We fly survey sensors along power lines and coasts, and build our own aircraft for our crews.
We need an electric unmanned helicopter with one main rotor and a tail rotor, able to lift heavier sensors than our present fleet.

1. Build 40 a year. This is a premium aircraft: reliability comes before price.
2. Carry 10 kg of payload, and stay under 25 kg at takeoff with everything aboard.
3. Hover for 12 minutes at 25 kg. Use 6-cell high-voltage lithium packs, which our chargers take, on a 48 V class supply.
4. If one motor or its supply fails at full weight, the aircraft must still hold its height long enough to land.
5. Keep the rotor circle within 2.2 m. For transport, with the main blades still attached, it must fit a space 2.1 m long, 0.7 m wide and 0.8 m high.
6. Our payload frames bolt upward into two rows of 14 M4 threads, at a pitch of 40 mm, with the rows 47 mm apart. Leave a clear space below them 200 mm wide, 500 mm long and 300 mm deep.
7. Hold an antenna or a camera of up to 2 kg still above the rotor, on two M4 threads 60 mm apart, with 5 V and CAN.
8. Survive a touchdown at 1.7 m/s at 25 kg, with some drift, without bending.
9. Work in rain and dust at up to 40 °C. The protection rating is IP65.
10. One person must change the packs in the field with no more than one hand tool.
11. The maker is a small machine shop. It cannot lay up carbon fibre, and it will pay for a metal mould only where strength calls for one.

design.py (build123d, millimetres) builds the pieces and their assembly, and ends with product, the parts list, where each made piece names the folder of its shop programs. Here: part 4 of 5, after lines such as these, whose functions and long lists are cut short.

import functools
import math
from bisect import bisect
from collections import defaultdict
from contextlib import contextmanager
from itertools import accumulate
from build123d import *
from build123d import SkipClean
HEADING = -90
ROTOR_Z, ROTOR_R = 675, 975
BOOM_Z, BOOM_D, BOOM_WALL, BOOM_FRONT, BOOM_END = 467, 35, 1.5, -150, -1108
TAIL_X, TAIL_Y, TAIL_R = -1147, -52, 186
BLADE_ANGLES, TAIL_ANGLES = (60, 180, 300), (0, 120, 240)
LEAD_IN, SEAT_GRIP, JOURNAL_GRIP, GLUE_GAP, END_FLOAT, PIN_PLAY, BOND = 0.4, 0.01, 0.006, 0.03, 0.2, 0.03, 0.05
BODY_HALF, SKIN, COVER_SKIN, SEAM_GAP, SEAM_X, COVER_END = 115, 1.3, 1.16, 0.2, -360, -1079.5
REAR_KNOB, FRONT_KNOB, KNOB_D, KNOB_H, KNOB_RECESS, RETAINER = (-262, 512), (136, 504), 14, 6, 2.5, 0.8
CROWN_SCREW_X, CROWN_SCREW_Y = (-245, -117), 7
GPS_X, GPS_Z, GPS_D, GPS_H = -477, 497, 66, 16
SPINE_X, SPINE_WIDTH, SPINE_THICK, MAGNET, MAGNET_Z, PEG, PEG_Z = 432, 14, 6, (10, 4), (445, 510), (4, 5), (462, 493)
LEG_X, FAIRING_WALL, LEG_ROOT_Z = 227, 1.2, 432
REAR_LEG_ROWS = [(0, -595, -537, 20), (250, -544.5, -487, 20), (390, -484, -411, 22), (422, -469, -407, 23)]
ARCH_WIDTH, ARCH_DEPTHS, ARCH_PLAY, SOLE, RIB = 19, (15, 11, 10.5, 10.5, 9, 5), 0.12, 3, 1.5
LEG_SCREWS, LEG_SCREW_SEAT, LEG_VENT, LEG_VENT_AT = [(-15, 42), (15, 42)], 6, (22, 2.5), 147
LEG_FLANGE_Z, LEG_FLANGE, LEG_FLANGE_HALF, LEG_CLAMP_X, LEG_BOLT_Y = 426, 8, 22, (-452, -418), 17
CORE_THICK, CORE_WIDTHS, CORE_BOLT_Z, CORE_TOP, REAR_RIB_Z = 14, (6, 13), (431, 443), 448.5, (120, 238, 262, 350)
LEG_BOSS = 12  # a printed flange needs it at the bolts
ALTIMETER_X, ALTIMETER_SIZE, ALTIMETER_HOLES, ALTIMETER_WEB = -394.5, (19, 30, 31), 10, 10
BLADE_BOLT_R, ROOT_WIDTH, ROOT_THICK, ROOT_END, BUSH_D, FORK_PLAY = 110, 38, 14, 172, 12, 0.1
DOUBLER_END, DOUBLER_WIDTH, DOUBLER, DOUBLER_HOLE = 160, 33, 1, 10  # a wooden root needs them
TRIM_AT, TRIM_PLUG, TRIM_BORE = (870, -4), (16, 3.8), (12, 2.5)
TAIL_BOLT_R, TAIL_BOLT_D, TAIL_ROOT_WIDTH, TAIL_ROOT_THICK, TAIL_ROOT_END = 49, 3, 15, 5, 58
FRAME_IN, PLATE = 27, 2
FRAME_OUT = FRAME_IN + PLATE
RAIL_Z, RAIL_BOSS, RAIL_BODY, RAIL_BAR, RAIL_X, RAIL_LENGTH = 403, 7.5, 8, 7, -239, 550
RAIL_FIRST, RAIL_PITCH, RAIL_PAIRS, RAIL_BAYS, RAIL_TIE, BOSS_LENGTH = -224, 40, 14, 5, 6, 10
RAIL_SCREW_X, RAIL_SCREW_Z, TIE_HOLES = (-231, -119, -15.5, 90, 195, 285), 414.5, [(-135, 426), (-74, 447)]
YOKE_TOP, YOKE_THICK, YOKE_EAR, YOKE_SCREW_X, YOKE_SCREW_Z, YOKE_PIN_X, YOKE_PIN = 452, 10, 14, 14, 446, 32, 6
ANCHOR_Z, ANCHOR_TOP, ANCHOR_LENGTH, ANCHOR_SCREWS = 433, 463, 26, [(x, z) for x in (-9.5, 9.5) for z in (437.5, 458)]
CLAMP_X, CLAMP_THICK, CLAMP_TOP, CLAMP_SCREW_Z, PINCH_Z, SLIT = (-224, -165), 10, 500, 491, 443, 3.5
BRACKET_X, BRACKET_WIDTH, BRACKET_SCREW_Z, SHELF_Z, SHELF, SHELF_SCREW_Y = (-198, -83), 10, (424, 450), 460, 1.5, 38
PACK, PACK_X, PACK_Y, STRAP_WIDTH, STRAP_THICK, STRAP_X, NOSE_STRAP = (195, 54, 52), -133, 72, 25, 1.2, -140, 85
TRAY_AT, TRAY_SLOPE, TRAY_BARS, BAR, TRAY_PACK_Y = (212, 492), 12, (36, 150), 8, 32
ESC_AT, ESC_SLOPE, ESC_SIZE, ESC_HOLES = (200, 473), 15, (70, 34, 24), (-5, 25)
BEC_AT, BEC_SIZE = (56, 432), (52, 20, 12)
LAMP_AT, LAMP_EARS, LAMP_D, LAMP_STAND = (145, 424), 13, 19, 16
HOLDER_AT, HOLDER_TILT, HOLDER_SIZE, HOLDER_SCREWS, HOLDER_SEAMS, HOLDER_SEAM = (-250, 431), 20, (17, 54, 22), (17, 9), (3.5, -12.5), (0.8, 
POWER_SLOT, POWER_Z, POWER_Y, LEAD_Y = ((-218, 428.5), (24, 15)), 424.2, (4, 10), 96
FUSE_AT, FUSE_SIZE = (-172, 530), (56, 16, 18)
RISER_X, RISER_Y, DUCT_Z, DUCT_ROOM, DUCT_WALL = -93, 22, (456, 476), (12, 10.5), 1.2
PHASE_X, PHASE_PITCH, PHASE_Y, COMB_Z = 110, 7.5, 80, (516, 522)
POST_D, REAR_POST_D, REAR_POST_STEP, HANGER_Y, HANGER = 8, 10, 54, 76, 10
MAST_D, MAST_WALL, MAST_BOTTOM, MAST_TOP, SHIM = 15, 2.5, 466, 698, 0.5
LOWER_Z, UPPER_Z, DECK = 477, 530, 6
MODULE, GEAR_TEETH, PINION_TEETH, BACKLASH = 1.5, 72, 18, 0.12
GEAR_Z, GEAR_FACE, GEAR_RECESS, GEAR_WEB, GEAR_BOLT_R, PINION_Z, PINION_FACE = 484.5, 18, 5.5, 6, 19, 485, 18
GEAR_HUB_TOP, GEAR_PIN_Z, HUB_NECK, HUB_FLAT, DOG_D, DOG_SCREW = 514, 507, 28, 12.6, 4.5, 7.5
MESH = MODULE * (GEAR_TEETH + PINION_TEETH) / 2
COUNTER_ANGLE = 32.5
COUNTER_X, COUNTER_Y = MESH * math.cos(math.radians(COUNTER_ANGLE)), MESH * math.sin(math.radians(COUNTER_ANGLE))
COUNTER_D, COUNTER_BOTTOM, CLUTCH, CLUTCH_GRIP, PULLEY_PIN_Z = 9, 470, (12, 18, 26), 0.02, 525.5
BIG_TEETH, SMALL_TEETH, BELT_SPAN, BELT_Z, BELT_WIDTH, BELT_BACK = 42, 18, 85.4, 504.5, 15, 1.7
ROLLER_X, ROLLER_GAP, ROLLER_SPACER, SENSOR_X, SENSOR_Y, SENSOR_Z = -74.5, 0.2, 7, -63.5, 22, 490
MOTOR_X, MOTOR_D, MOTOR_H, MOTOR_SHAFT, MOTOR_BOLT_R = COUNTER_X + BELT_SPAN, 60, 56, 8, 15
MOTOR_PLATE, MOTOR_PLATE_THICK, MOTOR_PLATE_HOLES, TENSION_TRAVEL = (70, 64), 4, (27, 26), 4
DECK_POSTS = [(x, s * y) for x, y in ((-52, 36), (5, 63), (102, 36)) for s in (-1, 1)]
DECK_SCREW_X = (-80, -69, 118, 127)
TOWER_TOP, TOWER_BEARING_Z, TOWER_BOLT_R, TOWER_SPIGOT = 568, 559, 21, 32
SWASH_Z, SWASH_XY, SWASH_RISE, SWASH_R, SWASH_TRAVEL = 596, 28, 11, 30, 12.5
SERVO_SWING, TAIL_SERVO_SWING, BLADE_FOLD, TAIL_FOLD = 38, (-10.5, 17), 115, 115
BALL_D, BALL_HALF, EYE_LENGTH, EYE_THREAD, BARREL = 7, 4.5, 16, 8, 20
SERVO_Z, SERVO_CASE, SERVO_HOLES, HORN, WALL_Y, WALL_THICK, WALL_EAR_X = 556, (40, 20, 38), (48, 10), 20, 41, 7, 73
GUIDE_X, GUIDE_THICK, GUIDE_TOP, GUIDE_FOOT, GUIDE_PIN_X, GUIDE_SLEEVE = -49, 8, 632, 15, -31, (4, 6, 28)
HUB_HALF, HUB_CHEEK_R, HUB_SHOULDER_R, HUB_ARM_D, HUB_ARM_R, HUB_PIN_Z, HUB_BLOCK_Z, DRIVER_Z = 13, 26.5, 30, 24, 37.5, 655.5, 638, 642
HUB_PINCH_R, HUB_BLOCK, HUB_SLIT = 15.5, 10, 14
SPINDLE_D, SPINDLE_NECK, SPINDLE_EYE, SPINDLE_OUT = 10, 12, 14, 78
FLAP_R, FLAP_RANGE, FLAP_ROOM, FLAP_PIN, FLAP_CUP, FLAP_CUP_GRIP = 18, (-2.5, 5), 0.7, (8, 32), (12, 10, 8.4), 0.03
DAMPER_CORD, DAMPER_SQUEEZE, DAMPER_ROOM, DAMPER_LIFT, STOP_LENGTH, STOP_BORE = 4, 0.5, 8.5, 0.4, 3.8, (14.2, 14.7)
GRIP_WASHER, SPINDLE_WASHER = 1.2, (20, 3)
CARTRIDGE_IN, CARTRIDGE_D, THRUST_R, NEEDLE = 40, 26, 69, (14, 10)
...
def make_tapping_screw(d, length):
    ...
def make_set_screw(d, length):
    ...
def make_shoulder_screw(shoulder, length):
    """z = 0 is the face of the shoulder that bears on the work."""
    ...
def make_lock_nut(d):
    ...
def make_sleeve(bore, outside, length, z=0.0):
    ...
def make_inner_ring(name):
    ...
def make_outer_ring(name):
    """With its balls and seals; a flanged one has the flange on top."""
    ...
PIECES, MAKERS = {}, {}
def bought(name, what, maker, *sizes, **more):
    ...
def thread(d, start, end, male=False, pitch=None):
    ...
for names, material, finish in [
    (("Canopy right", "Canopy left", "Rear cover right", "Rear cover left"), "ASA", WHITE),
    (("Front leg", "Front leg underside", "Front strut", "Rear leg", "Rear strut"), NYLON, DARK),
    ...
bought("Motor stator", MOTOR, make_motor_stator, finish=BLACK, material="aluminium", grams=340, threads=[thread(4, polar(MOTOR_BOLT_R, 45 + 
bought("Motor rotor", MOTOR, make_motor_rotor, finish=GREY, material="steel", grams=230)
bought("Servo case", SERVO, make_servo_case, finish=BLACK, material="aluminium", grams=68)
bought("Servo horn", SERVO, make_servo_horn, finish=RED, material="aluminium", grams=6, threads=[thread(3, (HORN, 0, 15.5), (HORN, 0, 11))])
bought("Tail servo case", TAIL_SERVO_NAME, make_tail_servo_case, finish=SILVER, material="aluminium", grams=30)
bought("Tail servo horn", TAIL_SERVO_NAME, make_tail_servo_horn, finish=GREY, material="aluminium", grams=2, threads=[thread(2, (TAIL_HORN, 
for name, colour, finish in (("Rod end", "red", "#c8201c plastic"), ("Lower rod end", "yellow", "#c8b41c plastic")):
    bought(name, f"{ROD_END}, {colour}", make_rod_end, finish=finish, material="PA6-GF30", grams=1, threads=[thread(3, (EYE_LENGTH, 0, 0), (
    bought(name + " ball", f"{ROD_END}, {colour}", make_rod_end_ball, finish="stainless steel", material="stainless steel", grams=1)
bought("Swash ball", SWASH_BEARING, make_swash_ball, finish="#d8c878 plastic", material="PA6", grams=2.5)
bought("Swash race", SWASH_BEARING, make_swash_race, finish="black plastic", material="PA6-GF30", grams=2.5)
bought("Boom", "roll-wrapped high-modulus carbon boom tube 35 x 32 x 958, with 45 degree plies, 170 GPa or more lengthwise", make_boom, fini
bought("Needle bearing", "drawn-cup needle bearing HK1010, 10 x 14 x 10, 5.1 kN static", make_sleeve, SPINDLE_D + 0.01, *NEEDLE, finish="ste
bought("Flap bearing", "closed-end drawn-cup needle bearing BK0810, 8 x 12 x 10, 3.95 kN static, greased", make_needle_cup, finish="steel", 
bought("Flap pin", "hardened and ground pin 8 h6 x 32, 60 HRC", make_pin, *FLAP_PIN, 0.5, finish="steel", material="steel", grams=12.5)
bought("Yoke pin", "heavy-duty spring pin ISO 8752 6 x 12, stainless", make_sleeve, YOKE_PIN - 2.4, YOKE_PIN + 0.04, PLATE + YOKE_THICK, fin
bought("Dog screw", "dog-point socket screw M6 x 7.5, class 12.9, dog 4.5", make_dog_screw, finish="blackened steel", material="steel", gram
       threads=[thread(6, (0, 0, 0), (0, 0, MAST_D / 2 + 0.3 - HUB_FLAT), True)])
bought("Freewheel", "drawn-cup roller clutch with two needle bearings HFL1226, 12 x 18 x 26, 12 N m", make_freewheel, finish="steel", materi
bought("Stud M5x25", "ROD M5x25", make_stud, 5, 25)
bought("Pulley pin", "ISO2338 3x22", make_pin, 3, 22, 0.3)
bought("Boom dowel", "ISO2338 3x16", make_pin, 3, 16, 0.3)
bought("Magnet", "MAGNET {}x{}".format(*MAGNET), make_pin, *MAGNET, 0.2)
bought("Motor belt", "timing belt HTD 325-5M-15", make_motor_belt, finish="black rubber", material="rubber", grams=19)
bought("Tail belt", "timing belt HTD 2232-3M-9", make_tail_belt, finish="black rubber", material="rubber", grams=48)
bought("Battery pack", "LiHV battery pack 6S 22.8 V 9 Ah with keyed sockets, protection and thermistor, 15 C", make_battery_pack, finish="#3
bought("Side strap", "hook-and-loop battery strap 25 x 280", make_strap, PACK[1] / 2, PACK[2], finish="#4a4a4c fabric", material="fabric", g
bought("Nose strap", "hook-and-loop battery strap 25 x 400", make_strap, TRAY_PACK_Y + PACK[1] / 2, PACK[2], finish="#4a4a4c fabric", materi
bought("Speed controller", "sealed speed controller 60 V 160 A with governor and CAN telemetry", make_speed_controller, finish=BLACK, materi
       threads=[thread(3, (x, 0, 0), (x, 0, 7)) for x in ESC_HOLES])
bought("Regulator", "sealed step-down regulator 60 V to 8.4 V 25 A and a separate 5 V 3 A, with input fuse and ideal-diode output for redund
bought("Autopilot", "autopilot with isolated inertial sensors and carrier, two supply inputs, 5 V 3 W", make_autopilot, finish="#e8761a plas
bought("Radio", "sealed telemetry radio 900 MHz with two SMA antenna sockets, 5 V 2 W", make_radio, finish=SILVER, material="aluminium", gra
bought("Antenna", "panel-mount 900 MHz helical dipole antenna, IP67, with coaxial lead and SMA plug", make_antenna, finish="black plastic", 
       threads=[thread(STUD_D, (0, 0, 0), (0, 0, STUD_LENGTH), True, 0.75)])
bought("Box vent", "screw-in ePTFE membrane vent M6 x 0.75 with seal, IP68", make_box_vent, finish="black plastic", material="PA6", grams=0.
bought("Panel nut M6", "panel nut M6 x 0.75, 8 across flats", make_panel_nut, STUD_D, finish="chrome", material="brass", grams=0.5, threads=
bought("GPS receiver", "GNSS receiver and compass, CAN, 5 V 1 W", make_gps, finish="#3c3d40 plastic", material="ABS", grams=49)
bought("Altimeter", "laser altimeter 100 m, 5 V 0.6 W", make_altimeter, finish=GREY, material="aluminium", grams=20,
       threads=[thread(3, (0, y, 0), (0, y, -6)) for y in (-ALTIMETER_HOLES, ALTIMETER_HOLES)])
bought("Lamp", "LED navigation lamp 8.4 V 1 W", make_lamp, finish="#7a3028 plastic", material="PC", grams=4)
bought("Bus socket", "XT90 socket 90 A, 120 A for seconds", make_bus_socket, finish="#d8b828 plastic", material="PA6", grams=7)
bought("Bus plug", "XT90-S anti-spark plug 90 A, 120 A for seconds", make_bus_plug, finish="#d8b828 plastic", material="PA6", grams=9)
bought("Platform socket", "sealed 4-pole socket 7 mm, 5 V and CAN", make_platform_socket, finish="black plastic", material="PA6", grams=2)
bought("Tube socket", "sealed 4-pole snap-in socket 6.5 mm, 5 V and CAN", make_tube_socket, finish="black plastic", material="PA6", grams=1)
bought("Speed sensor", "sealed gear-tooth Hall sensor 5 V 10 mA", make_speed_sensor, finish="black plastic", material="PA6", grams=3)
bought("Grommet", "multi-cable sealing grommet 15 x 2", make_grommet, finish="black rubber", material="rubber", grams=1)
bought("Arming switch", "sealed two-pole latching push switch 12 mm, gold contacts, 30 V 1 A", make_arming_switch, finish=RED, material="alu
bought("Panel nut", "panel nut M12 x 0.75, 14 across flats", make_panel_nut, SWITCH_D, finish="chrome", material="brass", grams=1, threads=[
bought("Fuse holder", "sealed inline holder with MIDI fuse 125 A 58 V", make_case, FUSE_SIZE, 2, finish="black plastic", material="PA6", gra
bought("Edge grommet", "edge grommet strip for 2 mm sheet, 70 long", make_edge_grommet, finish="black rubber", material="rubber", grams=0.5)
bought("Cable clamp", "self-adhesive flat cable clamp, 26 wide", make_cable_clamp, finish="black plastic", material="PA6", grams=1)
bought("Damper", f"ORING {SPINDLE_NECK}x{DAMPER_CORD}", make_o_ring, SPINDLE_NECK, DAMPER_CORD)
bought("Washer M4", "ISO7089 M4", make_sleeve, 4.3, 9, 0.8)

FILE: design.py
bought("Retaining washer", "nylon retaining washer for a captive M4 screw, 8 x 0.8", make_sleeve, 3.96, POST_D, RETAINER, finish="white plastic", material="PA6", grams=0.1)
bought("Rubber washer", "washer EPDM 3 x 7 x 1", make_sleeve, 3, 7, 1, finish="black rubber", material="rubber", grams=0.1)
bought("Sealing washer", "bonded sealing washer M3, steel with NBR lip, 3.6 x 7.5 x 1", make_sleeve, 3.6, 7.5, 1, finish="steel", material="steel", grams=0.2)
bought("Mast shim", f"shim ring DIN 988 {MAST_D} x 21 x {SHIM}", make_sleeve, MAST_D + 0.05, 21, SHIM, finish="steel", material="steel", grams=0.6)
for d in LOCK_NUT:
    bought(f"Lock nut M{d}", f"ISO10511 M{d}", make_lock_nut, d)
for d, length in ((3, 6), (4, 8)):
    bought(f"Insert M{d}", f"INSERT M{d}x{length}", make_sleeve, d, d + 1, length, -length)
for name, grams in {"623": 0, "MR105": 1.2, "688": 0, "6800": 0, "6802": 0, "6902": 0, "6807": 27, "MR128": 1, "F686": 3}.items():
    what = "sealed ball bearing {} {} x {} x {}".format(name, *BEARINGS[name]) if grams else f"BEARING {name}"
    more = lambda share: dict(finish="steel", material="steel", grams=share * grams) if grams else {}
    bought(f"Bearing {name} inner", what, make_inner_ring, name, **more(0.3))
    bought(f"Bearing {name} outer", what, make_outer_ring, name, **more(0.7))
for name, (bore, outside, high, washer, grams) in {"51100": (10, 24, 9, 2.6, 20), "F5-12M": (5, 12, 4, 1.2, 2.2)}.items():
    what = f"thrust ball bearing {name} {bore} x {outside} x {high}" + (", 1.1 kN static or more" if bore == 5 else "")
    bought(f"Thrust {name} race", what, make_sleeve, bore + 0.2, outside, high - washer - 0.05, finish="steel", material="steel", grams=0.6 * grams)
    bought(f"Thrust {name} washer", what, make_sleeve, bore, outside - 0.2, washer, high - washer, finish="steel", material="steel", grams=0.4 * grams)


def cap(d, length):
    return bought(f"Cap screw M{d}x{length}", f"ISO4762 M{d}x{length}", make_cap_screw, d, length)


def shanked(d, length, clamped):
    """A bolt whose plain shank fills the holes of all that it clamps."""
    plain = math.ceil(clamped) - 1
    return bought(f"Shanked bolt M{d}x{length}", f"shanked socket bolt M{d} x {length}, class 12.9, plain for {plain}", make_shanked_bolt, d, length, plain,
                  finish="blackened steel", material="steel", grams=round(0.0062 * d ** 2 * (length + 2 * d), 1), threads=[thread(d, (0, 0, -plain), (0, 0, -length), True)])


def button(d, length):
    return bought(f"Button screw M{d}x{length}", f"ISO7380 M{d}x{length}", make_button_screw, d, length)


def grub(d, length):
    return bought(f"Set screw M{d}x{length}", f"ISO4026 M{d}x{length}", make_set_screw, d, length)


def tapping(length):
    return bought(f"Tapping screw 2.9x{length}", f"TAPPING 2.9x{length}", make_tapping_screw, 2.9, length)


def shoulder(size, length):
    d, tip, _ = SHOULDER[size]
    return bought(f"Shoulder screw {size}x{length}", f"alloy steel shoulder screw {size} x {length} M{d}", make_shoulder_screw, size, length,
                  finish="blackened steel", material="steel", grams=round(0.0062 * size ** 2 * (length + 2.5 * d), 1), threads=[thread(d, (0, 0, 0), (0, 0, -tip), True)])


for name, span in (("Servo rod", SWASH_Z - SERVO_Z), ("Pitch rod", (PITCH_TOP - PITCH_FOOT).length)):
    end = span / 2 - EYE_LENGTH + EYE_THREAD - 1
    PIECES[name]["threads"] = [thread(3, (0, 0, s * end), (0, 0, s * (end - EYE_THREAD + 0.6)), True) for s in (-1, 1)]
end = (DRIVER_ELBOW - DRIVER_BALL).length - EYE_LENGTH + EYE_THREAD - 1
PIECES["Driver link"]["threads"] = [thread(3, (0, 0, -end), (0, 0, EYE_THREAD - end), True)]

# ================================================================ assembly plan: each copy's place, body and step
PLACES, BODIES, JOINS, JOINTS, LOOPS, ORDER = defaultdict(list), defaultdict(list, frame=[]), [], [], [], []
BENCH = [ORDER]


def frame_at(at, z=Z, x=None):
    return Plane(at, x, z).location if x is not None else Plane(at, z_dir=z).location


def spot(place, x=0.0, y=0.0, z=0.0):
    return (place * Pos(x, y, z)).position


def way_of(place, local):
    return spot(place, *local) - place.position


def numbers(vector):
    """A point or a direction of the aircraft, in the product's frame."""
    return [round(v, 4) + 0 for v in Vector(vector).rotate(Axis.Z, HEADING)]


def copy(piece, place, body="frame"):
    PLACES[piece].append(place)
    name = f"{piece}-{len(PLACES[piece])}"
    BODIES[body].append(name)
    return name


def step(names, way=None, travel=40, **more):
    BENCH[-1].append({"put": list(names), **({"from": numbers(way), "travel": travel} if way is not None else {}), **more})


def fit(piece, place, way=None, travel=40, body="frame", on=None, by="press", **more):
    """Places one copy, and puts it in from way; on: the copy that it is joined to."""
    step([name := copy(piece, place, body)], way, travel, **more)
    if on:
        JOINS.append([name, on, by])
    return name


def screws(piece, spots, out, body="frame", on=Location(), travel=None):
    """Screws whose heads bear at spots and point out, in the frame on; or their washers and nuts."""
    # Each thread in metal that has no lock nut gets threadlocker, for which there is no join
    out = way_of(on, out)
    names = [copy(piece, frame_at(spot(on, *p), out), body) for p in spots]
    step(names, out, travel or float(piece.rpartition("x")[2]) + 6)
    return names


def through_bolt(piece, middle, out, clamped, body="frame", on=Location()):
    """A bolt whose head points out, and its lock nut."""
    screws(piece, [Vector(middle) + out * clamped / 2], out, body, on)
    screws("Lock nut M" + piece.rpartition("M")[2][0], [Vector(middle) - out * clamped / 2], -out, body, on, 12)


def bearing(name, place, way, travel, inner, outer, shaft=None, seat=None, by="press"):
    """Both rings of a ball bearing, on their bodies. Glue is retaining compound; a ring without a join is a sliding fit."""
    rings = [copy(f"Bearing {name} inner", place, inner), copy(f"Bearing {name} outer", place, outer)]
    step(rings, way, travel)
    JOINS.extend([one, other, by] for one, other in zip(rings, (shaft, seat)) if other)
    return rings


def slides_on(rings, shaft):
    JOINS.append([rings[0], shaft, "press"])


def thrust(name, place, way, travel, turning, still):
    step([copy(f"Thrust {name} race", place, turning), copy(f"Thrust {name} washer", place, still)], way, travel)


@contextmanager
def aside(name, way=None, travel=40, **more):
    """What is built on the bench first, and then brought in from way."""
    BENCH.append([])
    yield
    steps = BENCH.pop()
    BENCH[-1].append({"group": name, "steps": steps})
    step(["@" + name], way, travel, **more)


def joint(name, kind, on, moves, at, axis, **more):
    JOINTS.append({"name": name, "type": kind, "on": on, "moves": moves, "at": numbers(at), "axis": numbers(axis), **more})


def rod_end(at, toward, bolt, link, body, way, piece="Rod end"):
    """A rod end at a ball's centre: its shank points toward the link's other end, its ball lies on the bolt's axis."""
    along = (toward - at).normalized()
    step([copy(piece, frame_at(at, (bolt - along * bolt.dot(along)).normalized(), along), link), copy(piece + " ball", frame_at(at, bolt), body)], way, 20)


def side_face(s, x, z, out=0.0, turn=0.0):
    """A frame on the outside of the right (s = -1) or left side plate; its z points outward."""
    return frame_at((x, s * (FRAME_OUT + out), z), Y * s, X.rotate(Axis.Y, turn))


def lead_clip(s, x, z, on):
    fit("Lead clip", Pos(x, s * LEAD_Y, z) * Rot(0, 0, 90 - 90 * s), Y * s, 30, on=on, by="glue")


def plug_holder(s):
    return frame_at((HOLDER_AT[0], s * (FRAME_OUT + HOLDER_SIZE[2] / 2), HOLDER_AT[1]), -Y, X.rotate(Axis.Y, -HOLDER_TILT))


SIDES = {-1: "right", 1: "left"}
TAIL = Pos(TAIL_X, 0, BOOM_Z)
TAIL_ROTOR = Pos(TAIL_X, TAIL_Y, BOOM_Z) * Rot(-90, 0, 0)


# Small units and cable clamps sit on double-sided tape, and can be prised off
TAPE = "glue"


def build_frame():
    on_plate = lambda piece, spots, s: screws(piece, [(x, s * FRAME_OUT, z) for x, z in spots], Y * s)
    for s, side in SIDES.items():
        with aside(f"{side} side", Y if s > 0 else None, 80):
            plate = fit("Side plate", Plane.XZ.offset(FRAME_IN if s < 0 else -FRAME_OUT).location)
            inside = lambda piece, spots: screws(piece, [(x, s * FRAME_IN, z) for x, z in spots], Y * -s)
            for x in BRACKET_X:
                fit("Battery bracket", Pos(x, s * FRAME_OUT, SHELF_Z) * Rot(0, 0, 90 - 90 * s), Y * s)
                inside(button(3, 8), [(x, z) for z in BRACKET_SCREW_Z])
            fit("Speed controller", side_face(s, *ESC_AT, turn=ESC_SLOPE), Y * s)
            inside(button(3, 8), ESC_SPOTS)
            fit("Regulator", frame_at((BEC_AT[0], s * FRAME_IN, BEC_AT[1]), Y * -s, X), Y * -s, on=plate, by=TAPE)
            fit("Lead duct", frame_at((RISER_X, s * FRAME_IN, sum(DUCT_Z) / 2), Y * -s, X), Y * -s, on=plate, by=TAPE)
            fit("Edge grommet", side_face(s, *POWER_SLOT[0], -PLATE), Y * s, 8, on=plate, by="snap")
            fit("Lamp stand", side_face(s, *LAMP_AT), Y * s)
            fit("Lamp", side_face(s, *LAMP_AT, LAMP_STAND), Y * s)
            fit("Plug holder", plug_holder(s), Y * s)
            for length, out, spots in ((25, LAMP_STAND + 2, LAMP_SPOTS), (30, HOLDER_SIZE[2], HOLDER_SPOTS)):
                screws(button(3, length), [(x, s * (FRAME_OUT + out), z) for x, z in spots], Y * s)
                screws("Lock nut M3", [(x, s * FRAME_IN, z) for x, z in spots], Y * -s, travel=12)
        if s < 0:
            with aside("arch", -Z, 60):
                fit("Leg arch", Pos(LEG_X, 0, 0))
                for y in (YOKE_THICK / 2 - FRAME_IN, FRAME_IN - YOKE_THICK / 2):
                    fit("Leg yoke", Pos(LEG_X, y, 0), Z)
                    through_bolt(shanked(5, 55, clamped := ARCH_WIDTH + 2 * YOKE_EAR), (0, y, LEG_ROOT_Z), X, clamped, on=Pos(LEG_X, 0, 0))
        for x, z in YOKE_PIN_SPOTS:
            pin = fit("Yoke pin", frame_at((x, s * FRAME_OUT, z), Y * -s), Y * s, 15, on=plate)
            JOINS.append([pin, f"Leg yoke-{1 if s < 0 else 2}", "press"])
        on_plate(button(4, 10), YOKE_SPOTS, s)
        if s < 0:
            with aside("rail", -Z, 40):
                rail = fit("Payload rail", Pos(0, 0, RAIL_Z))
                for k in (1, 2, 3):
                    fit("Cable clamp", Pos(RAIL_X + RAIL_TIE / 2 + k * (RAIL_LENGTH - RAIL_TIE) / RAIL_BAYS, 0, RAIL_Z + RAIL_BOSS + RAIL_BODY), Z, on=rail, by=TAPE)
        on_plate(button(3, 6), [(x, RAIL_SCREW_Z) for x in RAIL_SCREW_X], s)
        if s < 0:
            fit("Tube anchor", Pos(0, 0, ANCHOR_Z), Y)
            for x in CLAMP_X:
                fit("Boom clamp", Pos(x, 0, BOOM_Z), Y)
            for along in TRAY_BARS:
                fit("Cross bar", TRAY * Pos(along, 0, -BAR / 2), Y)
            fit("Frame spacer", frame_at((REAR_KNOB[0], -FRAME_IN, REAR_KNOB[1]), Y), Y)
        on_plate(button(4, 10), [(x, CLAMP_SCREW_Z) for x in CLAMP_X], s)
        on_plate(button(3, 6), ANCHOR_SCREWS, s)
        on_plate(button(3, 8), BAR_SPOTS, s)
        screws("Stud M5x25", [(0, 0, 11.5)], Z, on=side_face(s, *REAR_KNOB))
        lead_clip(s, *REAR_KNOB, fit("Rear post", side_face(s, *REAR_KNOB), Y * s))
    build_gearbox()
    for s in SIDES:
        on_plate(button(3, 8), [(x, LOWER_Z + DECK / 2) for x in DECK_SCREW_X], s)


def mast_screw(out, z):
    """Two of these pin a hub to the mast. Each dog takes 140 MPa of shear at 33 N m, and ends 1.6 from the platform's tube."""
    screws("Dog screw", [out * HUB_FLAT + Z * z], out, "rotor", travel=14)


def build_gearbox():
    """To change a motor belt, its motor comes off, and the upper deck is unscrewed and slid 10 up the mast; the belt lifts off its big pulley and over the shaft's end."""
    floor, roof = LOWER_Z + DECK, UPPER_Z + DECK
    shafts = {f"{side} countershaft": Pos(COUNTER_X, s * COUNTER_Y) for s, side in SIDES.items()}
    with aside("gearbox", Z, 100):
        lower = fit("Lower deck", Pos(0, 0, LOWER_Z))
        for x, y in DECK_POSTS:
            fit("Deck post", Pos(x, y, floor), Z)
            screws(button(4, 14), [(x, y, LOWER_Z)], -Z)
        slides_on(bearing("6802", Pos(0, 0, floor - 5), Z, 20, "rotor", "frame", seat=lower), "Mast-1")
        for k, (body, place) in enumerate(shafts.items()):
            bearing("6800", place * Pos(0, 0, floor - 5), Z, 20, body, "frame", f"Countershaft-{k + 1}", lower)
        bearing("688", Pos(-MESH, 0, floor - 5), Z, 20, "tail drive", "frame", "Tail pinion-1", lower)
        with aside("mast and gear", Z, 70):
            fit("Mast", Pos(0, 0, MAST_BOTTOM), body="rotor")
            fit("Gear hub", Pos(0, 0, floor), -Z, 55, "rotor")
            fit("Main gear", Pos(0, 0, GEAR_Z), Z, 220, "rotor")
            screws(button(4, 12), [polar(GEAR_BOLT_R, 45 + 90 * k, GEAR_Z + GEAR_RECESS + GEAR_WEB) for k in range(4)], Z, "rotor")
            for s in SIDES:
                mast_screw(X * s, GEAR_PIN_Z)
            fit("Mast shim", Pos(0, 0, GEAR_HUB_TOP), Z, 190, "rotor")
            fit("Mast sleeve", Pos(0, 0, GEAR_HUB_TOP + SHIM), Z, 190, "rotor")
        fit("Tail pinion", Pos(-MESH, 0, TAIL_PINION_BOTTOM) * Rot(0, 0, 180 / PINION_TEETH), Z, 60, "tail drive")
        fit("Speed sensor", Pos(SENSOR_X, SENSOR_Y, floor), Z)
        screws(cap(3, 8), [(SENSOR_X, SENSOR_Y, floor + 2.5)], Z)
        pulley = Pos(-MESH, 0, BOOM_Z - DRIVE_PULLEY[2] / 2) * Rot(0, 0, 180 / PINION_TEETH)
        with aside("drive pulley", -Z, 25):
            name = fit("Drive pulley", pulley, body="tail drive")
            fit("Belt flange", pulley * Pos(0, 0, DRIVE_PULLEY[2]), Z, 10, "tail drive", on=name)
        screws(grub(4, 5), [(8.4, 0, pulley_screw_z(DRIVE_PULLEY[5]))], X, "tail drive", pulley)
        for s, side in SIDES.items():
            roller = Pos(ROLLER_X, s * ROLLER_Y, LOWER_Z - ROLLER_SPACER - 4)
            fit("Roller spacer", roller * Pos(0, 0, 4), -Z, 30)
            bearing("623", roller, -Z, 20, "frame", f"{side} roller")
            screws(cap(3, 16), [(0, 0, 0)], -Z, on=roller)
            joint(f"{side} roller", "hinge", "frame", f"{side} roller", spot(roller, z=2), Z)
        for s, (body, place) in zip(SIDES, shafts.items()):
            with aside(body, Z, 70):
                shaft = fit("Countershaft", place * Pos(0, 0, COUNTER_BOTTOM), body=body)
                with aside(f"{SIDES[s]} pinion", Z, 60):
                    pinion = fit("Pinion", place * Pos(0, 0, PINION_Z) * Rot(0, 0, 180 + s * COUNTER_ANGLE), body=body)
                    clutch = fit("Freewheel", place * Pos(0, 0, PINION_Z), -Z, 35, body, on=pinion)
                JOINS.append([clutch, shaft, "press"])  # its rollers grip the shaft only while the motor drives, and overrun otherwise
                pulley = fit("Big pulley", place * Pos(0, 0, BELT_Z - 0.5), Z, 40, body)
                fit("Pulley pin", place * frame_at((-11, 0, PULLEY_PIN_Z), X), X, 30, body, on=pulley)
            joint(body, "hinge", "frame", body, spot(place, z=floor), Z)
            fit("Motor belt", place * Pos(0, 0, BELT_Z), Z, 40)
        with aside("upper deck", Z, 180):
            upper = fit("Upper deck", Pos(0, 0, UPPER_Z))
            for body, place in (*shafts.items(), ("tail drive", Pos(-MESH, 0))):
                bearing("688", place * Pos(0, 0, UPPER_Z), -Z, 20, body, "frame", seat=upper)
            for s in SIDES:
                hanger = Pos(FRONT_KNOB[0], s * HANGER_Y, UPPER_Z)
                bar = fit("Post hanger", hanger, -Z)
                fit("Phase comb", Pos(FRONT_KNOB[0], s * HANGER_Y, sum(COMB_Z) / 2) * Rot(90 - 90 * s, 0, 0), -Z, 30, on=bar, by="glue")
                screws(button(4, 14), [(0, 0, DECK)], Z, on=hanger)
                front = fit("Front post", frame_at((FRONT_KNOB[0], s * (HANGER_Y + HANGER / 2), FRONT_KNOB[1]), Y * s), Y * s)
                screws(cap(4, 18), [(0, -s * HANGER / 2, FRONT_KNOB[1] - UPPER_Z)], Y * -s, on=hanger)
                lead_clip(s, *FRONT_KNOB, front)
        screws(button(4, 14), [(x, y, roof) for x, y in DECK_POSTS], Z)
        with aside("tower", Z, 170):
            tower = fit("Mast tower", Pos(0, 0, roof))
            slides_on(bearing("6902", Pos(0, 0, TOWER_BEARING_Z), -Z, 40, "rotor", "frame", seat=tower), "Mast-1")
        screws(cap(3, 10), [p + (0, 0, roof + 4) for p in TOWER_BOLTS], Z)
        for s, side in SIDES.items():
            motor, body = Pos(MOTOR_X, s * COUNTER_Y, roof + MOTOR_PLATE_THICK), f"{side} motor"
            with aside(body, Z, 55):
                step([copy("Motor stator", motor), copy("Motor rotor", motor, body)])
                fit("Motor plate", motor * Pos(0, 0, -MOTOR_PLATE_THICK), -Z, 55)
                screws(cap(4, 10), [polar(MOTOR_BOLT_R, 45 + 90 * k, -MOTOR_PLATE_THICK) for k in range(4)], -Z, on=motor)
                pulley = Pos(MOTOR_X, s * COUNTER_Y, BELT_Z - 0.5)
                with aside(f"{side} motor pulley", -Z, 35):
                    name = fit("Motor pulley", pulley, body=body)
                    fit("Motor flange", pulley * Pos(0, 0, MOTOR_PULLEY[2]), Z, 10, body, on=name)
                screws(grub(4, 6), [(MOTOR_SHAFT / 2 - 0.6 + 6, 0, pulley_screw_z(MOTOR_PULLEY[5]))], X, body, pulley)
            screws(button(4, 10), MOTOR_SCREWS, Z, on=motor)
            joint(body, "hinge", "frame", body, motor.position, Z)
    joint("main rotor", "hinge", "frame", "rotor", (0, 0, TOWER_BEARING_Z), -Z)
    joint("tail drive", "hinge", "frame", "tail drive", (-MESH, 0, floor), Z)

def build_swashplate():
    centre, roof = Pos(0, 0, SWASH_Z), UPPER_Z + DECK
    with aside("swashplate", Z, 120):
        upper = fit("Upper swash", centre, body="upper swashplate")
        step([race := copy("Swash race", centre, "upper swashplate"), copy("Swash ball", centre, "swash ball")], -Z, 20)
        JOINS.append([race, upper, "press"])
        bearing("6807", centre * Pos(0, 0, -3.5), -Z, 20, "upper swashplate", "lower swashplate", upper, "Lower swash-1", "glue")
        fit("Lower swash", centre, -Z, 20, "lower swashplate")
        driver = Rot(0, 0, DRIVER_ANGLE)
        elbow, ball, outward = spot(driver, *DRIVER_ELBOW), spot(driver, *DRIVER_BALL), way_of(driver, X)
        up = (elbow - ball).normalized()
        rod_end(ball, elbow, outward, "driver link", "upper swashplate", outward)
        screws(cap(3, 16), [ball + outward * BALL_HALF], outward, "upper swashplate")
        fit("Driver link", frame_at(elbow, up, way_of(driver, Y).cross(up)), up, 15, "driver link")
    fit("Swash guide", frame_at((GUIDE_X - GUIDE_THICK / 2, 0, roof), X, Y), Z)
    screws(cap(3, 10), [(GUIDE_X, y, roof + 5) for y in (-GUIDE_FOOT, GUIDE_FOOT)], Z)
    fit("Guide sleeve", frame_at((GUIDE_PIN_X - 1, 0, SWASH_Z), -X), -X, 25, "guide sleeve")
    screws(shoulder(4, 30), [(GUIDE_PIN_X, 0, SWASH_Z)], -X, "lower swashplate")
    joint("guide sleeve", "slide", "lower swashplate", "guide sleeve", (GUIDE_X, 0, SWASH_Z), X)  # it also rolls on its pin
    joint("collective", "slide", "rotor", "swash ball", centre.position, Z, range=[-SWASH_TRAVEL, SWASH_TRAVEL])
    joint("cyclic", "ball", "swash ball", "upper swashplate", centre.position, Z)
    joint("swash bearing", "hinge", "upper swashplate", "lower swashplate", centre.position, Z)
    LOOPS.append({"between": ["frame", "guide sleeve"], "type": "slot", "at": numbers((GUIDE_X, 0, SWASH_Z)), "axis": numbers(X), "along": numbers(Z)})
    for s, side in SIDES.items():
        with aside(f"{side} servos", path=[numbers(Z * 3), numbers(Y * s * 60)]):
            fit("Servo wall", Pos(0, 0, roof) * Plane.XZ.offset(WALL_Y if s < 0 else -WALL_Y - WALL_THICK).location)
            for end, where in ((1, "front"), (-1, "rear")):
                name = f"{where} {side} servo"
                servo = frame_at((end * (SWASH_XY + HORN), s * (WALL_Y + WALL_THICK), SERVO_Z), Y * -s, X * -end)
                low, high = Vector(end * SWASH_XY, s * SWASH_XY, SERVO_Z), Vector(end * SWASH_XY, s * SWASH_XY, SWASH_Z)
                step([copy("Servo case", servo), copy("Servo horn", servo, name + " horn")], Y * s, 30)
                screws(button(3, 8), [(SERVO_CASE[0] / 4 + x * SERVO_HOLES[0] / 2, y * SERVO_HOLES[1] / 2, -2.5) for x in (-1, 1) for y in (-1, 1)], -Z, on=servo)
                rod_end(low, high, Y, name + " link", name + " horn", Y * -s)
                screws(cap(3, 14), [low - Y * s * BALL_HALF], Y * -s, name + " horn")
                fit("Servo rod", Pos((low + high) / 2), Z, 15, name + " link")
                rod_end(high, low, Y, name + " link", "lower swashplate", Z)
                joint(name, "hinge", "frame", name + " horn", servo.position, Y * end, range=[-SERVO_SWING, SERVO_SWING])
                joint(name + " link", "ball", name + " horn", name + " link", low, Z, range={"tilt": [-20, 20], "lean": [-50, 50], "turn": [-20, 20]})
                LOOPS.append({"between": [name + " link", "lower swashplate"], "type": "ball", "at": numbers(high)})
        screws(cap(3, 10), [(x, s * (WALL_Y + WALL_THICK / 2), roof + 5) for x in (-WALL_EAR_X, WALL_EAR_X)], Z)
        screws(cap(3, 16), [(x, s * (SWASH_XY + BALL_HALF), SWASH_Z) for x in (-SWASH_XY, SWASH_XY)], Y * s, "lower swashplate")


def build_head():
    driver = Rot(0, 0, DRIVER_ANGLE)
    across, elbow, ball = way_of(driver, Y), spot(driver, *DRIVER_ELBOW), spot(driver, *DRIVER_BALL)
    with aside("rotor head", Z, 110):
        hub = fit("Rotor hub", Pos(0, 0, ROTOR_Z), body="rotor")
        for k, a in enumerate(BLADE_ANGLES, 1):
            arm = Pos(0, 0, ROTOR_Z) * Rot(0, 0, a)
            spindle = fit("Spindle", frame_at(arm.position, way_of(arm, X), Z), way_of(arm, X), 35, f"spindle {k}")
            fit("Flap pin", arm * frame_at((FLAP_R, -FLAP_PIN[1] / 2, 0), Y), way_of(arm, Y), 40, f"spindle {k}", on=spindle)
            for s in SIDES:
                fit("Flap bearing", arm * frame_at((FLAP_R, s * FLAP_SEAT, 0), Y * -s), way_of(arm, Y * s), 15, "rotor", on=hub)
            joint(f"blade flap {k}", "hinge", "rotor", f"spindle {k}", spot(arm, FLAP_R), way_of(arm, -Y), range=list(FLAP_RANGE), holds_by=[f"Damper-{2 * k}", spindle])
        for k, a in enumerate(BLADE_ANGLES, 1):
            arm, spindle, grip, link = Pos(0, 0, ROTOR_Z) * Rot(0, 0, a), f"spindle {k}", f"grip {k}", f"pitch link {k}"
            out = way_of(arm, X)
            along = lambda r, up=0: frame_at(spot(arm, r, z=up), out, Z)
            top, foot = (spot(Rot(0, 0, a), *p) for p in (PITCH_TOP, PITCH_FOOT))
            for share in (0.25, 0.75):
                fit("Damper", along(DAMPER_R + share * DAMPER_ROOM, DAMPER_LIFT), out, 55, "rotor")
            fit("Flap stop", along(HUB_ARM_R - STOP_LENGTH, DAMPER_LIFT), out, 50, "rotor", on=hub)
            fit("Grip washer", along(SPINDLE_SHOULDER), out, 45, spindle)
            with aside(f"cartridge {k}", out, 45):
                cartridge = fit("Bearing cartridge", along(0), body=grip)
                for r, way in ((CARTRIDGE_IN + 0.2, -out), (THRUST_R - NEEDLE[1] - 0.2, out)):
                    fit("Needle bearing", along(r), way, 15, grip, on=cartridge)
            thrust("51100", along(THRUST_R), out, 15, grip, spindle)
            fit("Spindle washer", along(SPINDLE_OUT), out, 10, spindle)
            screws(cap(6, 14), [(SPINDLE_OUT + SPINDLE_WASHER[1], 0, 0)], X, spindle, arm)
            fit("Blade grip", arm, out, 55, grip)
            for r, z in GRIP_BOLTS:
                through_bolt(shanked(4, 36, GRIP), (r, 0, z), -Y, GRIP, grip, arm)
            with aside(f"pitch arm {k}", way_of(arm, -Y), 20):
                fit("Pitch arm", arm, body=grip)
                rod_end(top, foot, out, link, grip, -out)
                screws(cap(3, 16), [top - out * BALL_HALF], -out, grip)
                fit("Pitch rod", frame_at((top + foot) / 2, top - foot), (foot - top).normalized(), 15, link)
                rod_end(foot, top, polar(1, a - LINK_PHASE), link, "upper swashplate", (foot - top).normalized(), "Lower rod end")
            screws(cap(3, 16), [(r, -GRIP / 2 - 9, 0) for r in ARM_SCREW_R], -Y, grip, arm)
            joint(f"blade pitch {k}", "hinge", spindle, grip, spot(arm, THRUST_R - NEEDLE[1] / 2), -out)
            joint(link, "ball", grip, link, top, (top - foot).normalized(), range={way: [-20, 20] for way in ("tilt", "lean", "turn")})
            LOOPS.append({"between": [link, "upper swashplate"], "type": "ball", "at": numbers(foot)})
        fit("Driver arm", driver * Pos(0, 0, DRIVER_Z) * Rot(0, DRIVER_DROOP, 0), -Z, 20, "driver arm")
        for s in SIDES:
            screws(shoulder(4, 4), [(0, s * HUB_FLAT, DRIVER_Z)], Y * s, "rotor", driver)
    screws(shoulder(3, 8), [elbow + across * 2.1], -across, "driver arm", travel=20)
    for s in SIDES:
        mast_screw(across * s, HUB_PIN_Z)
    through_bolt(cap(4, 35), (-HUB_PINCH_R, 0, HUB_BLOCK_Z + HUB_BLOCK / 2), Y, 2 * HUB_FLAT, "rotor", driver)
    JOINS.append([hub, "Mast-1", "clamp"])
    for a in SWASH_LINKS:
        screws(cap(3, 16), [polar(SWASH_R + BALL_HALF, a, SWASH_Z + SWASH_RISE)], polar(1, a), "upper swashplate")
    joint("driver arm", "hinge", "rotor", "driver arm", (0, 0, DRIVER_Z), across)
    joint("driver link", "hinge", "driver arm", "driver link", elbow, across)
    LOOPS.append({"between": ["driver link", "upper swashplate"], "type": "ball", "at": numbers(ball)})
    cup, deck = Pos(0, 0, CUP_Z), Pos(0, 0, CUP_Z + CUP_H)
    with aside("top platform", Z, 265):
        platform = fit("Platform", deck)
        for s in SIDES:
            fit("Insert M4", Pos(0, s * PLATFORM_INSERT_Y, PLATFORM_Z), Z, 15, on=platform)
            fit("Insert M3", deck * Pos(0, s * CUP_BOLT_R) * Rot(180, 0, 0), -Z, 15, on=platform)
        fit("Platform socket", deck, Z, 25, on=platform, by="glue")
        name = fit("Platform cup", cup, -Z)
        screws(cap(3, 10), [(0, s * CUP_BOLT_R, CUP_H - 4) for s in SIDES], -Z, on=cup, travel=30)
        bearing("6802", cup * Pos(0, 0, 2), -Z, 15, "rotor", "frame", seat=name)
        tube = fit("Platform tube", Pos(0, 0, TUBE_BOTTOM), -Z, 30)
        fit("Tube socket", Pos(0, 0, TUBE_BOTTOM), -Z, 10, on=tube, by="glue")
        screws(grub(4, 8), [(TUBE_D / 2 + 8, 0, 12)], X, on=cup, travel=35)
    screws(grub(4, 8), [(TUBE_D / 2 + 8, 0, ANCHOR_TOP - 5)], X)


def build_tail():
    on_y = lambda y, way=Y: frame_at((TAIL_X, y, BOOM_Z), way, X)
    fit("Boom dowel", Pos(CLAMP_X[1], 0, BOOM_Z + BOOM_D / 2 - BOOM_WALL + 0.2), Z, 20, on="Boom clamp-2")
    boom = fit("Boom", Pos(BOOM_END, 0, BOOM_Z), -X, 100)
    for k, x in enumerate(CLAMP_X, 1):
        screws(cap(4, 65), [(x, -FRAME_OUT, PINCH_Z)], -Y)
        fit("Lock nut M4", frame_at((x, FRAME_OUT, PINCH_Z), Y), Y, 15)
        JOINS.append([f"Boom clamp-{k}", boom, "clamp"])
    for x in LEG_CLAMP_X[::-1]:
        fit("Leg clamp", Pos(x, 0, BOOM_Z), -X, 720, on=boom, by="clamp")
        screws(cap(3, 16), [(x, 25, BOOM_Z + 8)], Z)
    fit("Cover former", Pos(), -X, 60, on=boom, by="glue")
    housing = fit("Tail housing", TAIL, -X, 40, on=boom, by="clamp")
    screws(button(3, 5), [(BOOM_KEY_X, RING_D / 2 - 0.3, 0)], Y, on=TAIL)
    with aside("tail lamp", -Y, 20):
        fit("Lamp plate", TAIL * Plane.XZ.offset(7).location)
        lamp = TAIL * frame_at((TAIL_LAMP[0], -7 - PLATE, TAIL_LAMP[1]), -Y, Z)
        fit("Lamp", lamp, -Y)
        screws(button(3, 10), [(x, 0, 2) for x in (-LAMP_EARS, LAMP_EARS)], Z, on=lamp)
        screws("Lock nut M3", [(x, 0, -PLATE) for x in (-LAMP_EARS, LAMP_EARS)], -Z, on=lamp, travel=12)
    screws(button(3, 16), [(x, -7 - PLATE, TAIL_PINCH_Z) for x in LUG_X], -Y, on=TAIL)
    pulley = frame_at((TAIL_X, TAIL_PULLEY[2] / 2, BOOM_Z), -Y, Z)
    with aside("tail pulley", Z, 40):
        name = fit("Tail pulley", pulley, body="tail rotor")
        fit("Belt flange", pulley * Pos(0, 0, TAIL_PULLEY[2]), -Y, 15, "tail rotor", on=name)
    fit("Tail belt", Pos(-MESH, 0, BOOM_Z), in_place="threaded")  # an endless belt, drawn through the boom as a loop and laid round the loose pulley; sliding the boom back tensions it
    for s in SIDES:
        slides_on(bearing("F686", on_y(s * (HOUSING_HALF - 3.75), Y * s), Y * s, 15, "tail rotor", "frame", seat=housing, by="glue"), "Tail shaft-1")
    fit("Tail shaft", on_y(0), -Y, 50, "tail rotor")
    screws(grub(4, 5), [(0, TAIL_PULLEY_SCREW_Y, TAIL_SHAFT_D / 2 - 0.5 + 5)], Z, "tail rotor", TAIL)
    fit("Fin", TAIL * Plane.XZ.offset(-FIN_Y - SHELF).location, Y)
    screws(button(3, 8), [(x, FIN_Y + SHELF, FIN_SCREW_Z) for x in LUG_X], Y, on=TAIL)
    output = Vector(TAIL_OUTPUT_X, -HOUSING_HALF - TAIL_SERVO[1] / 2, CRANK_Z)
    step([copy("Tail servo case", TAIL), copy("Tail servo horn", TAIL * frame_at(output, -Z, Y), "tail horn")], -Y, 30)
    screws(cap(2.5, 14), [(x, 2.5 - HOUSING_HALF - TAIL_SERVO[1], z) for x, z in TAIL_SERVO_HOLES], -Y, on=TAIL)
    pins_y = TAIL_Y + TAIL_LINK
    with aside("pitch slider", -Y, 45):
        sleeve = fit("Pitch sleeve", on_y(SLIDER_Y + 3, -Y), body="pitch slider")
        bearing("MR128", on_y(SLIDER_Y - 1.5), -Y, 25, "pitch slider", "pitch ring", seat="Pitch ring-1", by="glue")
        fit("Pitch ring", on_y(SLIDER_Y) * Rot(0, 0, 180), -Y, 25, "pitch ring")
        fit("Pitch spider", on_y(pins_y), -Y, 25, "pitch slider", on=sleeve)
    crank, rod_y = TAIL * Pos(CRANK_X, SLIDER_Y, 0), SLIDER_Y + CRANK_SHORT
    fit("Bellcrank", crank, -X, 45, "bellcrank")
    for s, length in ((-1, 10), (1, 4)):
        screws(shoulder(4, length), [(CRANK_X, SLIDER_Y, s * HOUSING_HIGH)], Z * s, on=TAIL, travel=20)
        fit("Trunnion bush", TAIL * frame_at((0, SLIDER_Y, s * (HOUSING_HIGH + 0.1)), Z * s), Z * s, 10, "trunnions")
        screws(shoulder(3, 4), [(0, SLIDER_Y, s * HOUSING_HIGH)], Z * s, "pitch ring", TAIL, 12)
    fit("Tail pushrod", TAIL * Pos(CRANK_X, rod_y, PUSHROD_Z), -Z, 20, "tail pushrod")
    for x, body in ((CRANK_X, "bellcrank"), (TAIL_OUTPUT_X, "tail horn")):
        screws(shoulder(3, 3), [(x, rod_y, CRANK_Z - 2)], -Z, body, TAIL, 12)
    fit("Tail hub", TAIL_ROTOR, -Y, 20, "tail rotor")
    screws(grub(3, 5), [(0.5 - TAIL_SHAFT_D / 2 - 5, 0, 0)], -X, "tail rotor", TAIL_ROTOR)
    for k, a in enumerate(TAIL_ANGLES, 1):
        arm, grip, link = TAIL_ROTOR * Rot(0, 0, a), f"tail grip {k}", f"tail link {k}"
        out = way_of(arm, X)
        along = lambda r: frame_at(spot(arm, r), out, Y)
        fit("Tail washer", along(TAIL_HUB_FLATS / 2), out, 10, "tail rotor")
        with aside(grip, out, 20):
            body = fit("Tail grip", arm, body=grip)
            for r in (TAIL_GRIP_IN + 4, TAIL_GRIP_IN):
                slides_on(bearing("MR105", along(r), -out, 15, "tail rotor", grip, seat=body), f"Shoulder screw 5x16-{k}")
            thrust("F5-12M", along(TAIL_GRIP_IN + 10.5), out, 45, grip, "tail rotor")
        screws(shoulder(5, 16), [(TAIL_HUB_FLATS / 2, 0, 0)], X, "tail rotor", arm, 60)
        fit("Tail link", arm * frame_at((TAIL_LINK_R + 0.1, TAIL_ARM, 0), X, Z), out, 10, link)
        for z, holder in ((0, grip), (TAIL_LINK, "pitch slider")):
            screws(shoulder(3, 3), [(TAIL_LINK_R, TAIL_ARM, z)], X, holder, arm, 12)
        joint(f"tail pitch {k}", "hinge", "tail rotor", grip, spot(arm, TAIL_GRIP_IN + 4), -out)
        joint(link, "hinge", grip, link, spot(arm, TAIL_LINK_R + 1.5, TAIL_ARM), out)
        LOOPS.append({"between": [link, "pitch slider"], "at": numbers(spot(arm, TAIL_LINK_R + 1.5, TAIL_ARM, TAIL_LINK)), "axis": numbers(out)})
    joint("tail rotor", "hinge", "frame", "tail rotor", spot(TAIL), -Y)
    joint("pitch slider", "slide", "tail rotor", "pitch slider", spot(TAIL, y=SLIDER_Y), -Y)
    joint("pitch ring", "hinge", "pitch slider", "pitch ring", spot(TAIL, y=SLIDER_Y), Y)
    joint("tail servo", "hinge", "frame", "tail horn", spot(TAIL, *output), -Z, range=list(TAIL_SERVO_SWING))
    joint("bellcrank", "hinge", "frame", "bellcrank", crank.position, -Z)
    joint("tail pushrod", "hinge", "tail horn", "tail pushrod", spot(TAIL, TAIL_OUTPUT_X, rod_y, PUSHROD_Z + 1.5), Z)
    LOOPS.append({"between": ["tail pushrod", "bellcrank"], "at": numbers(spot(TAIL, CRANK_X, rod_y, PUSHROD_Z + 1.5)), "axis": numbers(Z)})
    joint("trunnions", "slide", "bellcrank", "trunnions", spot(TAIL, 0, SLIDER_Y, HOUSING_HIGH + FORK_ARM / 2), X)  # they also roll on their pins
    LOOPS.append({"between": ["trunnions", "pitch ring"], "at": numbers(spot(TAIL, 0, SLIDER_Y, HOUSING_HIGH + FORK_ARM / 2)), "axis": numbers(Z)})


def build_legs():
    for s, side in SIDES.items():
        leg = Pos(LEG_X, 0, 0) * Rot(0, 0, 90 - 90 * s)
        moves = lambda *ways: [numbers(way_of(leg, way)) for way in ways]
        under = fit("Front leg underside", leg, path=moves(-Z * 6, Y * 2.5 - Z * 1.5, -Z * 22), on="Leg arch-1", by="glue")
        fit("Front leg", leg, path=moves(Y * 3 + Z * 0.3, X.cross(LEG_RUNS[1]) * 4, Y * 45 + Z * 2), on=under, by="glue")
        fit("Front strut", leg, way_of(leg, LEG_RUNS[4]), 345, on="Leg arch-1", by="glue")
        screws(tapping(13), [LEG_ROOT.from_local_coords((x, along, LEG_SCREW_SEAT)) for x, along in LEG_SCREWS], LEG_ROOT.z_dir, on=leg)
    with aside("rear leg", -Z, 30):
        core = fit("Rear core", Pos())
        fit("Rear leg", Pos(), REAR_SLIDE, 230, on=core, by="glue")
        fit("Rear strut", Pos(), -REAR_RUN, 260, on=core, by="glue")
        fit("Altimeter", Pos(ALTIMETER_X, 0, REAR_LEG_ROWS[-1][0]), X)
        screws(button(3, 8), [(ALTIMETER_X, y, LEG_FLANGE_Z) for y in (-ALTIMETER_HOLES, ALTIMETER_HOLES)], Z)
    for z in CORE_BOLT_Z:
        through_bolt(shanked(5, 52, CORE_CLAMPED), (sum(LEG_CLAMP_X) / 2, 0, z), X, CORE_CLAMPED)
    for piece, under in (("Washer M4", LEG_BOSS), (button(4, 20), LEG_BOSS + 0.8)):
        screws(piece, [(x, s * LEG_BOLT_Y, LEG_FLANGE_Z - under) for x in LEG_CLAMP_X for s in SIDES], -Z, travel=26)


BOX = Pos(BOX_X, 0, CLAMP_TOP)


def build_electrics():
    box = fit("Avionics box", BOX, Z)
    for piece, z in (("Sealing washer", BOX_WALL), (button(3, 8), BOX_WALL + 1)):
        screws(piece, [(x, s * BOX_SCREW_Y, CLAMP_TOP + z) for x in CLAMP_X for s in SIDES], Z, travel=45)
    panel = frame_at((RAIL_X, 0, SWITCH_Z), -X, -Y)
    with aside("arming switch", -X, 40):
        fit("Switch plate", panel)
        fit("Arming switch", panel * Pos(0, 0, PLATE), -X, 20)
        fit("Panel nut", panel * Pos(0, 0, -2), X, 20)
    screws(button(3, 8), [(RAIL_X - PLATE, s * SWITCH_SCREW_Y, RAIL_SCREW_Z) for s in SIDES], -X)
    for end, y, z in GROMMETS:
        fit("Grommet", BOX * frame_at((end * BOX_SIZE[0] / 2, y, z), X * -end), X * end, 8, on=box, by="snap")
    vent = BOX * frame_at((-BOX_SIZE[0] / 2, *VENT_AT), X)
    fit("Box vent", vent, -X, 10)
    fit("Panel nut M6", vent * Pos(0, 0, BOX_WALL), X, 10)
    fit("Servo board", BOX * Pos(BOARD_X, 0, BOARD_Z), Z)
    screws(tapping(9.5), [(BOARD_X + x * BOARD_HOLES[0] / 2, y * BOARD_HOLES[1] / 2, BOARD_Z + BOARD_THICK) for x in (-1, 1) for y in (-1, 1)], Z, on=BOX)
    fit("Autopilot", BOX * Pos(PILOT_X, 0, PILOT_Z), Z, on=box, by=TAPE)
    fit("Box gasket", BOX * Pos(0, 0, BOX_SIZE[2]), Z)
    top = BOX_SIZE[2] + GASKET_ROOM + LID
    lid = fit("Box lid", BOX * Pos(0, 0, top - LID), Z)
    screws(tapping(13), [(x, y, top) for x, y in BOX_POSTS], Z, on=BOX)
    fit("Radio", BOX * Pos(RADIO_AT[0], RADIO_Y, top), Z, on=lid, by=TAPE)  # its tape also seals the hole for its lead
    mount = fit("GPS mount", Pos(), Z)
    screws(button(3, 12), [(x, 0, GPS_Z - 2) for x in LEG_CLAMP_X], Z)
    fit("GPS receiver", Pos(GPS_X, 0, GPS_Z), Z, on=mount, by=TAPE)
    with aside("antennas", Z, 40):
        fit("Antenna mount", Pos(ANTENNA_AT[0], 0, BOOM_Z), on="Boom-1", by="glue")
        for s in SIDES:
            seat = Pos(ANTENNA_AT[0], s * ANTENNA_AT[1], ANTENNA_AT[2])
            fit("Antenna", seat, -Z, 15)
            fit("Panel nut M6", seat * Pos(0, 0, ANTENNA_PAD), Z, 10)
    fit("Nose tray", TRAY * Pos(PACK[0] / 2, 0, 0), way_of(TRAY, Z))
    for along in TRAY_BARS:
        fit("Pack divider", TRAY * Pos(along, 0, SHELF), way_of(TRAY, Z))
    screws(button(3, 10), [(along, 0, SHELF + 2) for along in TRAY_BARS], Z, on=TRAY, travel=35)
    for k, s in enumerate(SIDES, 1):
        fit("Fuse holder", frame_at((FUSE_AT[0], s * BOX_SIZE[1] / 2, FUSE_AT[1]), Y * s, X), Y * s, on=box, by=TAPE)
        mouth = plug_holder(s) * Pos(0, -9, 0)
        socket = fit("Bus socket", mouth, way_of(mouth, -X), on=f"Plug holder-{k}", by="glue")
        fit("Bus plug", mouth, way_of(mouth, -X), 20, on=socket)  # held by its sprung contacts, and pulled by hand
        fit("Battery shelf", Pos(PACK_X, s * PACK_Y, SHELF_Z) * Rot(0, 0, 90 - 90 * s), Y * s, 80)
        screws(button(3, 6), [(x, s * SHELF_SCREW_Y, SHELF_Z + SHELF) for x in BRACKET_X], Z)
        pack = fit("Battery pack", Pos(PACK_X, s * PACK_Y, SHELF_Z + SHELF), Y * s, 70)
        JOINS.append([fit("Side strap", Pos(STRAP_X, s * PACK_Y, SHELF_Z + SHELF), in_place="tied", on=pack, by="tie"), f"Battery shelf-{k}", "tie"])
    packs = [fit("Battery pack", TRAY * Pos(PACK[0] / 2, s * TRAY_PACK_Y, SHELF), way_of(TRAY, Z), 20) for s in SIDES]
    strap = fit("Nose strap", TRAY * Pos(NOSE_STRAP, 0, SHELF), in_place="tied", on="Nose tray-1", by="tie")
    JOINS.extend([strap, pack, "tie"] for pack in packs)


def build_covers():
    for s, side in SIDES.items():
        fit(f"Rear cover {side}", Pos(), Y * s, 120)
        front, rear = (frame_at((seat.X, -s * seat.Y, seat.Z), Vector(out.X, -s * out.Y, out.Z)) for seat, out in cover_screw_seats())
        fit("Rubber washer", front, way_of(front, Z), 10)
        screws(tapping(9.5), [(0, 0, 0.8)], Z, on=front)
        screws(tapping(9.5), [(0, 0, 0.15)], Z, on=rear)
        with aside(f"{side} canopy", Y * s, 130):
            half = fit(f"Canopy {side}", Pos())
            spine = fit(f"Nose spine {side}", Pos(), -X, 60, on=half, by="glue")
            for x, seat in zip(CROWN_SCREW_X, crown_seats()) if s < 0 else ():
                under = seat.offset(-SKIN - BOND).location
                with aside(f"seam tab at {x}", -seat.z_dir, 15):
                    tab = fit("Seam tab", under, on=half, by="glue")
                    fit("Insert M3", under, seat.z_dir, 15, on=tab)
            for z in MAGNET_Z:
                fit("Magnet", frame_at((SPINE_X, 0, z), Y * s), Y * -s, 10, on=spine, by="glue")
            for x, z in (REAR_KNOB, FRONT_KNOB):
                seat = frame_at((x, s * BODY_HALF, z), Y * s)
                with aside(f"{side} knob at {x}", Y * s, 15):
                    knob = fit("Cover knob", seat)
                    screw = fit(button(4, 12), seat * Pos(0, 0, KNOB_H - KNOB_RECESS), Y * s, 18, on=knob, by="glue")
                fit("Retaining washer", seat * Pos(0, 0, -SKIN - RETAINER), Y * -s, 12, on=screw)
    JOINS.extend([f"Magnet-{k}", f"Magnet-{k + 2}", "magnet"] for k in (1, 2))
    for seat in crown_seats():
        screws(button(3, 8), [(0, 0, 0)], Z, on=seat.location)

def build_blades():
    for k, a in enumerate(TAIL_ANGLES, 1):
        arm = TAIL_ROTOR * Rot(0, 0, a)
        body, grip = f"tail blade {k}", f"tail grip {k}"
        with aside(body, way_of(arm, X), 30):
            bush = fit("Tail bush", arm * Pos(TAIL_BOLT_R, 0, 0), body=body)
            fit("Tail blade", arm, way_of(arm, Z), 10, body, on=bush, by="overmould")
        for s in SIDES:
            cheek = fit("Cheek bush", arm * frame_at((TAIL_BOLT_R, 0, s * TAIL_GRIP / 2), Z * s), way_of(arm, Z * s), 6, grip)
        clamped = TAIL_GRIP + 2 * CHEEK_BUSH[2]
        through_bolt(shanked(TAIL_BOLT_D, 24, clamped), (TAIL_BOLT_R, 0, 0), -Z, clamped, grip, arm)
        joint(f"tail lag {k}", "hinge", grip, body, spot(arm, TAIL_BOLT_R), Y, range=[-TAIL_FOLD, TAIL_FOLD], holds_by=[cheek, bush])
    for k, a in enumerate(BLADE_ANGLES, 1):
        arm, body = Pos(0, 0, ROTOR_Z) * Rot(0, 0, a), f"blade {k}"
        with aside(body, way_of(arm, X), 50):
            lower = fit("Lower blade half", arm * Pos(0, 0, -BOND / 2), body=body)
            fit("Blade weight", arm, Z, 10, body, on=lower, by="glue")
            upper = fit("Upper blade half", arm * Pos(0, 0, BOND / 2), Z, 15, body, on=lower, by="glue")
            bush = fit("Blade bush", arm * Pos(BLADE_BOLT_R, 0, 0), Z, 20, body, on=upper, by="glue")
            half = ROOT_THICK / 2 - FORK_PLAY
            for z, way, wood in ((-half, -Z, lower), (half - DOUBLER, Z, upper)):
                fit("Root doubler", arm * Pos(BLADE_BOLT_R, 0, z), way, 10, body, on=wood, by="glue")
            fit("Trim plug", arm * Pos(TRIM_AT), -Z, 10, body, on=lower, by="glue")
        through_bolt(shanked(6, 40, GRIP), (BLADE_BOLT_R, 0, 0), Z, GRIP, f"grip {k}", arm)
        joint(f"blade lag {k}", "hinge", f"grip {k}", body, spot(arm, BLADE_BOLT_R), Z, range=[-BLADE_FOLD, BLADE_FOLD], holds_by=[f"Blade grip-{k}", bush])


@functools.cache
def shape(piece):
    return MAKERS[piece]()


def copies(piece):
    return [Rot(0, 0, HEADING) * place * shape(piece) for place in PLACES[piece]]


# ================================================================ wiring
BEND, POWER_D, PHASE_D, SUPPLY_D, SERVO_D, SIGNAL_D = 3.5, 5, 5, 4, 2.5, 2
# Signal leads pass inboard of the regulators; a lamp's lead crosses under the rail between two bosses, above the payload's face
SIGNAL_Y, LAMP_LEAD_Z = FRAME_IN - BEC_SIZE[2] - SIGNAL_D, RAIL_Z + RAIL_BOSS / 2
RED_LEAD, BLACK_LEAD, YELLOW_LEAD, WHITE_LEAD = "#8e1414 rubber", "black rubber", "#c8a018 rubber", "#d8d8d8 rubber"
# Leads rise in a duct behind the gearbox, and each has its place in a front grommet: outward and upward from its middle
BOARD_TOP = CLAMP_TOP + BOARD_Z + BOARD_THICK
LANES = {"supply": (0, 0), "controller": (3.1, -2.5), "lamp": (-3.1, -2.5), "tail": (0, -4), "platform": (-3.9, 0.9), "front servo": (3.9, 0.9), "rear servo": (1.7, 3.6), "sensor": (-1.7, 3.6)}


def lead(d, finish, *corners):
    """A lead on the frame that runs straight from corner to corner, and is bent round each."""
    corners = [Vector(c) for c in corners]
    ways = [(b - a).normalized() for a, b in zip(corners, corners[1:])]
    through = [(corners[0], ways[0])]
    for corner, before, after in zip(corners[1:], ways, ways[1:]):
        half = math.radians(before.get_angle(after)) / 2
        reach = d * max(BEND * math.tan(half), 0.6)
        middle = [(corner + (after - before).normalized() * reach * math.tan(half / 2), (before + after).normalized())] if half > 0.4 else []
        through += [(corner - before * reach, before), *middle, (corner + after * reach, after)]
    return {"d": d, "finish": finish, "through": [["frame", numbers(p), numbers(way)] for p, way in [*through, (corners[-1], ways[-1])]]}


def to_board(s, lane, socket, start_z=None, past=None):
    """The last corners of a lead: up the riser from start_z, through a front grommet, past a point of the board, and down to its socket."""
    (out, up), (u, v) = LANES[lane], SOCKETS.get(socket) or (SIDE_SOCKETS[socket][0], s * SIDE_SOCKETS[socket][1])
    x, y, z = RISER_X + up, s * (GROMMETS[1][1] + out), CLAMP_TOP + GROMMETS[1][2] + up
    fan = [] if lane == "supply" else [(BOX_X + BOX_SIZE[0] / 2 - 4, y, z)]
    fan += [(BOX_X + BOARD_X + past[0], s * past[1], z)] if past else []
    riser = [(x, s * (RISER_Y + out), level) for level in (start_z, DUCT_Z[1] + 6)] if start_z else []
    return [*riser, (x, y, z), *fan, *((BOX_X + BOARD_X + u, v, level) for level in (z, BOARD_TOP))]
